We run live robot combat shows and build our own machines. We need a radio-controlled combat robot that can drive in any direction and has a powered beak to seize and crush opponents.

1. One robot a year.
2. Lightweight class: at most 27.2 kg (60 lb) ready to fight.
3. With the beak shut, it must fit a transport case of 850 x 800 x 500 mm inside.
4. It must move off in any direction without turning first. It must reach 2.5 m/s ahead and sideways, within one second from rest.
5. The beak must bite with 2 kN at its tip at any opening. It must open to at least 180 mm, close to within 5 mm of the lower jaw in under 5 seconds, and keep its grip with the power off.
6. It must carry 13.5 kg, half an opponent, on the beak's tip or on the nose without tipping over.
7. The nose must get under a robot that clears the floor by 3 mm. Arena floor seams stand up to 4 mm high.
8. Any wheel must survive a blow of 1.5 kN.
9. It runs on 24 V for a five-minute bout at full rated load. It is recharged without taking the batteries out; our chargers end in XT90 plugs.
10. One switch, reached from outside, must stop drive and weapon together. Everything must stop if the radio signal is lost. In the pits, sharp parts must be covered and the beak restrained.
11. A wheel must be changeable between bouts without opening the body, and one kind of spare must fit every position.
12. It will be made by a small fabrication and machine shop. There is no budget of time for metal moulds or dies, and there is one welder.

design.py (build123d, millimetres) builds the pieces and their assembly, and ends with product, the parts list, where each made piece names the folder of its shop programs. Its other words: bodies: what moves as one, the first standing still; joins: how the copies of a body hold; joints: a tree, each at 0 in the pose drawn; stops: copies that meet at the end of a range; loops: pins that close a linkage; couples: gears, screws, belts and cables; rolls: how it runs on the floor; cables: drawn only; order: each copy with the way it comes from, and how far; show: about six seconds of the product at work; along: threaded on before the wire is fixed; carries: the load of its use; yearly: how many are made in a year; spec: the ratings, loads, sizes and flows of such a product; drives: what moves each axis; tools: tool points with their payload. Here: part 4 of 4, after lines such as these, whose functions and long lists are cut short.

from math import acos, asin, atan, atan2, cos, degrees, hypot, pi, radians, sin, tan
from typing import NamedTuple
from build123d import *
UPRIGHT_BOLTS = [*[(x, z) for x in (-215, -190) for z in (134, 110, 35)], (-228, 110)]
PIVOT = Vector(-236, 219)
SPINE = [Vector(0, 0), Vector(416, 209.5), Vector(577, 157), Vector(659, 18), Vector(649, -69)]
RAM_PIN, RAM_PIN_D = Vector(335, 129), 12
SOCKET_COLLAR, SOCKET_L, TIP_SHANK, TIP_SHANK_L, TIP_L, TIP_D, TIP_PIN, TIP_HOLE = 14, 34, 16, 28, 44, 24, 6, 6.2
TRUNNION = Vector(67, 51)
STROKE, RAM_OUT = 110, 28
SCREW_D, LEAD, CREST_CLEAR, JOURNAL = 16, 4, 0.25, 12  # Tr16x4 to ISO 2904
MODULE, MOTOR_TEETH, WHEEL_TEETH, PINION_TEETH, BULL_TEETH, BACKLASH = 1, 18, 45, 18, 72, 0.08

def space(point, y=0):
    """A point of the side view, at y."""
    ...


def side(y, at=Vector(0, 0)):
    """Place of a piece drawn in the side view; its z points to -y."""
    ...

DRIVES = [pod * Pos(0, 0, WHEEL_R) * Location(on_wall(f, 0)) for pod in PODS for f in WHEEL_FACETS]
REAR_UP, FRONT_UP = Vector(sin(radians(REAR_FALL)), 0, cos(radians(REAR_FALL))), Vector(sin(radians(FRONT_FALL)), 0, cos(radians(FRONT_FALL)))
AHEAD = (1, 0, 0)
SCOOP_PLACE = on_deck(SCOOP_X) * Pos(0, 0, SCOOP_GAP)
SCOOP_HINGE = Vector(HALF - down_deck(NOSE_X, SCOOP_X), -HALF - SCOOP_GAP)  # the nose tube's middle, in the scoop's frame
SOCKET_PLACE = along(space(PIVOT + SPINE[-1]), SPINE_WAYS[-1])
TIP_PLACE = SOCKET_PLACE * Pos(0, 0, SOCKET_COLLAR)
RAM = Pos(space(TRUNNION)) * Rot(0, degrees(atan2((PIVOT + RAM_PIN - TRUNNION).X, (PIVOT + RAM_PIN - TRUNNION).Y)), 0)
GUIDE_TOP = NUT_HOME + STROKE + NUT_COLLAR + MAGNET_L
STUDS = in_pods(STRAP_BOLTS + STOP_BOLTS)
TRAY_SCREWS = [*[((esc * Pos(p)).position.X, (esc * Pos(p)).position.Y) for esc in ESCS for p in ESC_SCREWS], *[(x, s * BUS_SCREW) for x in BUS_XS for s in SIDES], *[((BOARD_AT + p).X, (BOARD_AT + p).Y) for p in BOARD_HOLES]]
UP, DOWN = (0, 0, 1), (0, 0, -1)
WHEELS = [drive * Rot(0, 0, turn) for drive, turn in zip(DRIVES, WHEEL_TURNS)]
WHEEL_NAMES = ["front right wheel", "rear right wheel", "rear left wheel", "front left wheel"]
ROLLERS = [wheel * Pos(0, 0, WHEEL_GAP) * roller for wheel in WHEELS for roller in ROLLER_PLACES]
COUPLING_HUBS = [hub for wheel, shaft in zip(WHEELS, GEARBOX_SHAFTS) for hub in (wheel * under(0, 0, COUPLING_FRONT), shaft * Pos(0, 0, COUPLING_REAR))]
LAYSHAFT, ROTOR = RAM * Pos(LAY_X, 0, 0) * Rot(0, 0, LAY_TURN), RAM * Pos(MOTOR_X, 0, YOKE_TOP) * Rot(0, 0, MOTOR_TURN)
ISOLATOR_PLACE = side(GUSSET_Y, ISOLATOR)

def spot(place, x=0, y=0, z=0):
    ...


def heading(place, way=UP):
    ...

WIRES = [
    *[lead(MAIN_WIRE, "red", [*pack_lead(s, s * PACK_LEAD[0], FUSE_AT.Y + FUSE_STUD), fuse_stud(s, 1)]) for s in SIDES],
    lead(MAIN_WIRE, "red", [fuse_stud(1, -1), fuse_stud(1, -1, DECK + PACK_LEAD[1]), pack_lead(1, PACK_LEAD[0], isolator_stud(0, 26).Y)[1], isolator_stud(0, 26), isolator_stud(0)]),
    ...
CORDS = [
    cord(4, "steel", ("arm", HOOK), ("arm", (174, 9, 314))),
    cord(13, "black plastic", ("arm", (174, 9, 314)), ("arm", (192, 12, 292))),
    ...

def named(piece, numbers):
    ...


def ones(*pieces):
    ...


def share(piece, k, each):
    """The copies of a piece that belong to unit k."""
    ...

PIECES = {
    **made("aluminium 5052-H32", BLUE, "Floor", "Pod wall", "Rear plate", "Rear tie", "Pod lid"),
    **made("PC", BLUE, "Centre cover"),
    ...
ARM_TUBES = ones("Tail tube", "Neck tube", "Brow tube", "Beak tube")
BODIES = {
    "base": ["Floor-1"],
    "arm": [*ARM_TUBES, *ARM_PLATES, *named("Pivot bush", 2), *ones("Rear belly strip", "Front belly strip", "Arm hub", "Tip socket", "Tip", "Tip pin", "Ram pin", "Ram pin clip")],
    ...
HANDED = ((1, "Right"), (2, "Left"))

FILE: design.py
WELDS = [
    *[("Floor-1", c) for c in (*named("Pod wall", 2), "Rear plate-1")],  # TIG; the steel is MIG welded, from below where the cover lies
    *[seam for n, hand in HANDED for seam in (
        *[(f"Main post-{n}", c) for c in (f"Rear top rail-{n}", f"Rear lower rail-{n}", f"{hand} top rail-1", f"{hand} lower rail-1", f"Ram cheek-{n}")],
        *[(f"Pivot gusset-{n}", f"{piece}-{n}") for piece in ("Rear top rail", "Brace", "Pivot sleeve")],
        *[(f"{hand} top rail-1", c) for c in (f"Front post-{n}", "Nose tube-1", "Anvil plate-1")],
        *[(f"{hand} lower rail-1", c) for c in (f"Front post-{n}", "Nose tube-1", "Tie plate-1", f"Crossmember pad-{n}", f"Post gusset-{n}")],
        (f"Rear tie-{n}", "Rear plate-1"), (f"Rear tie-{n}", f"Pod wall-{n}"), (f"Post gusset-{n}", f"Front post-{n}"), (f"Block tab-{n}", f"Pivot gusset-{n}"),
        (f"Crossmember pad-{n}", "Crossmember-1"), (f"Link post-{n}", "Crossmember-1"), (f"Link post-{n}", f"Link plate-{n}"),
        (f"Hinge plug-{n}", "Nose tube-1"), (f"Scoop lug-{n}", "Scoop-1"), (f"Tail patch-{n}", "Tail tube-1"),
        (f"Brace-{n}", f"Rear lower rail-{n}"), (f"Brace-{n}", "Cross tube-1"), (f"Ram cheek-{n}", f"Rear lower rail-{n}"), (f"Rear top rail-{n}", "Cover bar-1"),
        *[(f"Arm cheek-{n}", c) for c in (*ARM_TUBES[:3], "Rear belly strip-1", "Front belly strip-1", f"Doubler-{n}", f"Beak plate-{n}")],
        *[(f"Beak plate-{n}", c) for c in (*ARM_TUBES[2:], "Front belly strip-1")])],
    ("Rear belly strip-1", "Tail tube-1"), ("Anvil plate-1", "Nose tube-1"), ("Switch disc-1", "Rear top rail-2"), ("Switch disc-1", "Main post-2"),
    *zip(["Arm hub-1", *ARM_TUBES], [*ARM_TUBES, "Tip socket-1"]),
]
PRESSED = [
    *[(f"{bearing} {ring} ring-{n}", f"{seat}-{n}") for bearing in ("Axle bearing", "Wheel bearing") for ring, seat in (("outer", "Bearing block"), ("inner", "Axle")) for n in range(1, 5)],
    *[fit for n in (1, 2) for fit in (
        (f"Thrust bearing inner ring-{n}", "Ram screw-1"), (f"Layshaft bearing inner ring-{n}", "Layshaft-1"),
        (f"Pivot bush-{n}", "Arm hub-1"), (f"Trunnion bush-{n}", f"Ram cheek-{n}"), (f"Gearcase dowel-{n}", "Ram yoke-1"))],
    ("Thrust bearing outer ring-1", "Ram yoke-1"), *[(c, "Floor-1") for c in named("Strap stud", len(STUDS))],
    ("Eye bush-1", "Ram eye-1"), ("Tip pin-1", "Tip socket-1"), ("Layshaft wheel-1", "Layshaft-1"), ("Motor pinion-1", "Ram motor shaft-1"),
]
GLUED = [("Receiver-1", "Radio box-1"), ("Power lamp-1", "Rear plate-1"), ("Lower buffer-1", "Ram yoke-1"), *zip(named("Battery pad", 4), named("Battery strap", 4))]  # the receiver is on foam tape
# Threadlocker would crack polycarbonate: the screws through tray and cover go in dry, with a nylon patch. The other metal threads without a locking nut get it.
LOCKED = [("Ram nut-1", "Ram tube-1"), ("Ram eye-1", "Ram tube-1"), ("Piston screw-1", "Ram screw-1"), ("Thrust locknut-1", "Ram screw-1"), *[(c, "Ram yoke-1") for c in named("Trunnion screw", 2)],
          *zip(named("Hinge screw", 2), named("Hinge plug", 2)), *zip(named("Wheel bolt", 4), named("Axle", 4))]
RIVETED = list(zip(named("Rivet nut", 8), [*named("Rear top rail", 2) * 2, *ones("Right top rail", "Left top rail") * 2]))
TIED = [("Post cable tie-1", "Lid post-26"), ("Post cable tie-2", "Lid post-29"), *[(c, "Cross tube-1") for c in named("Tube cable tie", 2)]]
JOINS = {"weld": WELDS, "press": PRESSED, "glue": GLUED + LOCKED, "crimp": RIVETED, "tie": TIED, "snap": [ones("Guide bush", "Ram guide")], "clamp": [(c, "Pivot pin-1") for c in named("Spring clip", 2)]}


def hinge(name, on, place, moves=None, **more):
    return {"name": name, "type": "hinge", "on": on, "moves": moves or name, "at": place.position, "axis": heading(place), **more}


ARM_RANGE, SCOOP_RANGE = [-4.9, 15.2], [0, 6.5]
JOINTS = [
    hinge("arm", "base", side(0, PIVOT), range=ARM_RANGE),
    hinge("ram trunnion", "base", side(0, TRUNNION), "ram case", range=[-3, 9]),
    {"name": "ram", "type": "slide", "on": "ram case", "moves": "ram tube", "at": spot(RAM, z=GUIDE_TOP), "axis": heading(RAM), "range": [-RAM_OUT, STROKE - RAM_OUT]},
    hinge("ram screw", "ram case", RAM), hinge("layshaft", "ram case", LAYSHAFT), hinge("ram rotor", "ram case", ROTOR),
    *[hinge(name, "base", drive) for name, drive in zip(WHEEL_NAMES, DRIVES)],
    *[hinge(f"roller {k + 1}", WHEEL_NAMES[k // 6], place) for k, place in enumerate(ROLLERS)],
    hinge("isolator knob", "base", ISOLATOR_PLACE, range=[0, 90], holds_by=ones("Main isolator knob", "Main isolator")),
    {"name": "tip guard", "type": "slide", "on": "arm", "moves": "tip guard", "at": TIP_PLACE.position, "axis": heading(SOCKET_PLACE), "range": [0, SOCKET_COLLAR - 4], "after": {"ram": 70},
     "comes_out": True, "holds_by": ones("Tennis ball", "Tip socket")},
    hinge("scoop", "base", SCOOP_PLACE * side(0, SCOOP_HINGE), range=SCOOP_RANGE, holds_by="load"),  # its edge lies on the floor; over a dip it drops until it meets the nose tube
    {"name": "scoop guard", "type": "slide", "on": "scoop", "moves": "scoop guard", "at": SCOOP_PLACE.position, "axis": FRONT_UP, "range": [0, 40],
     "comes_out": True, "holds_by": ones("Scoop guard", "Scoop")},  # its hems are stretched over the scoop's ends
]


def put(copies, way=None, travel=40, **more):
    return {"put": [copies] if isinstance(copies, str) else list(copies), **({"from": list(way), "travel": travel} if way else {}), **more}


def rings(bearing, n):
    return [f"{bearing} outer ring-{n}", f"{bearing} inner ring-{n}"]


def hub_steps(n):
    return [put(f"Coupling hub-{n}", heading(COUPLING_HUBS[n - 1]), 25), put(f"Coupling screw-{n}", heading(COUPLING_HUBS[n - 1], (-1, 0, 0)), 20)]


def drive_steps(k):
    n, out, back, keyed = k + 1, heading(DRIVES[k]), heading(DRIVES[k], DOWN), heading(WHEELS[k], AHEAD)
    return [
        {"group": f"gearmotor {n}", "steps": [put(f"Motor plate-{n}"), put([f"Drive gearmotor-{n}", f"Drive gearmotor shaft-{n}"], back), put(share("Gearbox screw", k, 4), out), *hub_steps(2 * n), put(f"Coupling spider-{n}", out)]},
        {"group": f"axle {n}", "steps": [put(f"Axle-{n}"), put(f"Coupling key-{n}", keyed, 20), *hub_steps(2 * n - 1)]},
        {"group": f"drive {n}", "steps": [put(f"Bearing block-{n}"), put(rings("Axle bearing", n), back, 60), put(f"@axle {n}", back, 160), put(f"Axle sleeve-{n}", out, 110), put(rings("Wheel bearing", n), out, 90),
                                          put(f"@gearmotor {n}", back), put(share("Motor plate screw", k, 4), back, 130)]},
        put(f"@drive {n}", path=[Vector(back) * 72, [0, 0, 120]]), put(share("Wall screw", k, 4), out, 80), put(share("Bearing block screw", k, 2), DOWN),
        put(f"Wheel shim-{n}", out, 90), put(f"Wheel key-{n}", keyed, 20), put([f"Wheel hub-{n}", *share("Wheel roller", k, 6)], out, 80), put(f"Wheel washer-{n}", out), put(f"Wheel bolt-{n}", out)]


OUT = {1: (0, -1, 0), 2: (0, 1, 0)}
IN = {1: OUT[2], 2: OUT[1]}
RAM_UP, RAM_DOWN, BEAK_WAY = heading(RAM), heading(RAM, DOWN), heading(SOCKET_PLACE)
each_side = lambda piece, ways, travel=40, each=1: [put(share(piece, n - 1, each), ways[n], travel) for n in (1, 2)]
ORDER = [
    put("Floor-1"), put(named("Strap stud", len(STUDS)), DOWN), put(named("Pod wall", 2), UP, 100), put("Rear plate-1", UP, 100), put(named("Rear tie", 2), (-1, 0, 0)),
    put(named("Lid post", 30), UP, 100), put(named("Post screw", 30), DOWN),
    *each_side("Upright", {1: UP, 2: UP}, 180), *each_side("Upright screw", OUT, 30, len(UPRIGHT_BOLTS)), *each_side("Upright nut", IN, 30, len(UPRIGHT_BOLTS)),
    *[step for k in range(4) for step in drive_steps(k)],
    put(named("Battery pack", 2), UP, 100),
    *[step for n in range(1, 5) for step in ({"group": f"strap {n}", "steps": [put(f"Battery strap-{n}"), put(f"Battery pad-{n}", DOWN, 80)]}, put(f"@strap {n}", UP, 100))],
    put(named("Battery stop", 4), UP, 100), put(named("Strap nut", len(STUDS)), UP, 100), put(named("Main fuse", 2), UP, 100), put(named("Fuse screw", 4), DOWN),
    put(named("Rubber mount", 4), UP, 60), put(named("Mount screw", 4), DOWN),
    {"group": "electronics", "steps": [put("Tray-1"), put([*named("Drive controller", 4), *ones("Ram controller", "Fuse block", "Bus bar"), *named("Board spacer", 4)], UP), put(named("Tray screw", len(TRAY_SCREWS)), DOWN), put("Mixer board-1", UP), put(named("Board screw", 4), UP)]},
    put("@electronics", UP, 240), put(named("Tray mount screw", 4), UP, 240), put("Charge socket-1", AHEAD), put(named("Charge socket screw", 2), (-1, 0, 0)),
    {"group": "radio", "steps": [put("Radio box-1"), put("Receiver-1", OUT[2], 70)]}, put("@radio", UP, 150), put(named("Radio box screw", 2), (-1, 0, 0)), put("Power lamp-1", AHEAD, 20),
    {"group": "screw set", "steps": [
        put("Ram screw-1"), put("Ram nut-1", RAM_UP, 150), put("Upper buffer-1", RAM_UP), put("Screw piston-1", RAM_UP), put("Piston washer-1", RAM_UP), put("Piston screw-1", RAM_UP), put("Magnet ring-1", RAM_UP, 160), put("Ram tube-1", RAM_UP, 150)]},
    {"group": "gear set", "steps": [put("Layshaft-1"), put("Layshaft key-1", heading(LAYSHAFT, AHEAD), 20), put("Layshaft wheel-1", RAM_UP), put(rings("Layshaft bearing", 1), RAM_UP), put(rings("Layshaft bearing", 2), RAM_DOWN),
                                    put("Screw gear-1", heading(RAM, AHEAD))]},
    {"group": "motor set", "steps": [put(ones("Ram motor", "Ram motor shaft")), put("Motor pinion-1", RAM_DOWN)]},
    {"group": "gearcase set", "steps": [put("Gearcase-1"), put("Thrust shim-1", RAM_UP)]},
    {"group": "guide set", "steps": [put("Ram guide-1"), put("Guide bush-1", RAM_UP), put("Wiper-1", RAM_UP), put(named("End switch", 2), path=[Vector(RAM_UP) * 12, [0, 30, 0]]),
                                     put(named("End switch screw", 2), OUT[2]), put("Breather-1", OUT[1])]},
    {"group": "eye set", "steps": [put("Ram eye-1"), put("Eye bush-1", OUT[1])]},
    {"group": "ram", "steps": [
        put("Ram yoke-1"), put(rings("Thrust bearing", 1), RAM_DOWN), put(named("Gearcase dowel", 2), RAM_DOWN), put("Lower buffer-1", RAM_UP), put("@motor set", RAM_UP), put(named("Ram motor screw", 2), RAM_DOWN),
        put("@screw set", RAM_UP, 80), put("Screw key-1", path=[Vector(heading(RAM, AHEAD)) * 8, Vector(RAM_DOWN) * 40]), put("@gear set", RAM_DOWN, 60), put(rings("Thrust bearing", 2), RAM_DOWN), put("Thrust locknut-1", RAM_DOWN),
        put("@gearcase set", RAM_DOWN), put(named("Gearcase screw", 6), RAM_DOWN), put("@guide set", RAM_UP, 280), put(named("Guide screw", 4), RAM_UP, 280), put("@eye set", RAM_UP)]},
    *[{"group": f"{hand.lower()} truss", "steps": [put(f"Main post-{n}"), *[put(c, OUT[n]) for c in (f"Rear top rail-{n}", f"Rear lower rail-{n}", f"Brace-{n}", f"{hand} top rail-1", f"{hand} lower rail-1", f"Front post-{n}", f"Pivot gusset-{n}")],
                                                   put(f"Post gusset-{n}", OUT[n]), put(f"Block tab-{n}", OUT[n]), put(f"Pivot sleeve-{n}", IN[n]), put(f"Ram cheek-{n}", IN[n])]} for n, hand in HANDED],
    {"group": "beam", "steps": [put("Crossmember-1"), put([*named("Crossmember pad", 2), *named("Link post", 2)], UP), put(named("Link plate", 2), UP)]},
    {"group": "scoop", "steps": [put("Scoop-1"), put(named("Scoop lug", 2), -FRONT_UP)]},
    {"group": "jaw", "steps": [
        put("Nose tube-1"), put("@right truss", OUT[1], 60), put("@left truss", OUT[2], 60), put("Cross tube-1", UP, 120), put("Cover bar-1", REAR_UP), put("Anvil plate-1", FRONT_UP), put("Tie plate-1", path=[[0, 0, 3], [0, -220, 0]]),
        put("@beam", DOWN, 80), *each_side("Hinge plug", OUT), put("Switch disc-1", OUT[2]), put(share("Rivet nut", 0, 4), REAR_UP), put(share("Rivet nut", 1, 4), FRONT_UP),
        *each_side("Trunnion bush", IN), *each_side("Pivot block", OUT), put(named("Pivot block screw", 2), UP, 60),
        put(ones("Main isolator", "Main isolator knob"), IN[2], 60), put(named("Isolator screw", 2), OUT[2]), put("Radio switch-1", -REAR_UP, 60), put("Radio switch nut-1", REAR_UP),
        put("@ram", RAM_DOWN, 340), *each_side("Trunnion screw", OUT)]},
    put("@jaw", UP, 260), put(named("Crossmember screw", 4), DOWN, 50), put(named("Crossmember nut", 4), UP, 80), put(named("Link screw", 4), UP, 60),
    put("@scoop", FRONT_UP), *each_side("Hinge screw", OUT),
    put([*named("Post cable tie", 2), *named("Tube cable tie", 2)], in_place="tied"),
    put("Centre cover-1", RAM_UP, 220), put(named("Cover washer", 6), REAR_UP), put(named("Cover washer", range(7, 11)), FRONT_UP), put([*named("Cover screw", 4), *named("Cover end screw", 2)], REAR_UP),
    put([*share("Cover screw", 1, 4), *named("Anvil screw", 2)], FRONT_UP),
    {"group": "arm", "steps": [
        put(ARM_TUBES[0]), put("Arm hub-1", OUT[1]), *[put(c, OUT[1]) for c in ARM_TUBES[1:]], put("Tip socket-1", BEAK_WAY), put("Arm cheek-2", OUT[2]), put("Beak plate-2", OUT[2]), put(ones("Rear belly strip", "Front belly strip"), OUT[1]),
        put("Arm cheek-1", OUT[1]), put("Beak plate-1", OUT[1]), *each_side("Doubler", OUT), *each_side("Tail patch", OUT), *each_side("Pivot bush", OUT), put("Tip-1", BEAK_WAY), put("Tip pin-1", OUT[1])]},
    put("@arm", UP, 100), put("Pivot pin-1", OUT[1], 320), put(named("Spring clip", 2), DOWN), put(named("Pin lock screw", 2), UP), put("Ram pin-1", OUT[1], 50), put("Ram pin clip-1", UP),
    *[put(f"Pod lid-{n}", path=[[0, 0, 2], Vector(OUT[n]) * 240]) for n in (1, 2)], put(named("Lid screw", 24), UP),
    put("Tennis ball-1", BEAK_WAY, 50), put("Scoop guard-1", FRONT_UP), put("Cord knot-1", in_place="tied"),
]

BITE, RAM_PULL = 2000, 4400
product = {
    "name": "Omnidirectional combat robot with crushing beak",
    "yearly": 1,
    "pieces": PIECES,
    "bodies": BODIES,
    "joins": [[*two, how] for how, pairs in JOINS.items() for two in pairs],
    "joints": JOINTS,
    "loops": [{"between": ["ram tube", "arm"], "at": space(PIVOT + RAM_PIN), "axis": [0, 1, 0]}],
    "couples": [
        {"follows": "ram screw", "drive": "ram", "ratio": -360 / LEAD, "between": ones("Ram screw", "Ram nut")},
        {"follows": "layshaft", "drive": "ram screw", "ratio": -BULL_TEETH / PINION_TEETH, "between": ones("Layshaft", "Screw gear")},
        {"follows": "ram rotor", "drive": "layshaft", "ratio": -WHEEL_TEETH / MOTOR_TEETH, "between": ones("Motor pinion", "Layshaft wheel")}],
    "stops": [{"joint": "ram", "at": -RAM_OUT, "between": ones("Ram nut", "Lower buffer")}, {"joint": "ram", "at": STROKE - RAM_OUT, "between": ones("Ram nut", "Upper buffer")},
              {"joint": "scoop", "at": SCOOP_RANGE[1], "between": ones("Scoop", "Left lower rail")}],
    "drives": [
        *[{"joint": name, "by": [f"Drive gearmotor-{k + 1}", f"Drive gearmotor shaft-{k + 1}"], "rated": 2, "peak": 8, "speed": 2800} for k, name in enumerate(WHEEL_NAMES)],
        {"joint": "ram", "by": ones("Ram motor", "Ram motor shaft"), "rated": RAM_PULL, "peak": 6000, "speed": 30}],
    "tools": [{"on": "Tip-1", "at": spot(TIP_PLACE, z=TIP_L), "payload_kg": 13.5}],
    "rolls": {"along": [1, 0, 0], "wheels": [[name, f"Wheel hub-{k + 1}", *share("Wheel roller", k, 6)] for k, name in enumerate(WHEEL_NAMES)]},
    "cables": [*WIRES, *CORDS],
    "order": ORDER,
    "show": [
        {"move": {"ram": 70}, "seconds": 2.4},
        {"move": {"roll": 400}, "seconds": 1},
        {"move": {"ram": -20}, "seconds": 3}],
    "carries": [{"on": ["Anvil plate-1"], "newtons": 135}],  # half an opponent on the nose
    "spec": {
        "size": [759, 694, 442], "volts": 24,
        "grams": 27000,
        "work": [{"drive": "ram", "by": "motor", "out": "arm", "travel": 20, "newtons": BITE * (SPINE[-1].X + 5), "rated": RAM_PULL}],
        "loads": [{"on": "Tip-1", "newtons": BITE, "way": heading(SOCKET_PLACE, DOWN), "at": spot(TIP_PLACE, z=TIP_L)}]},
}
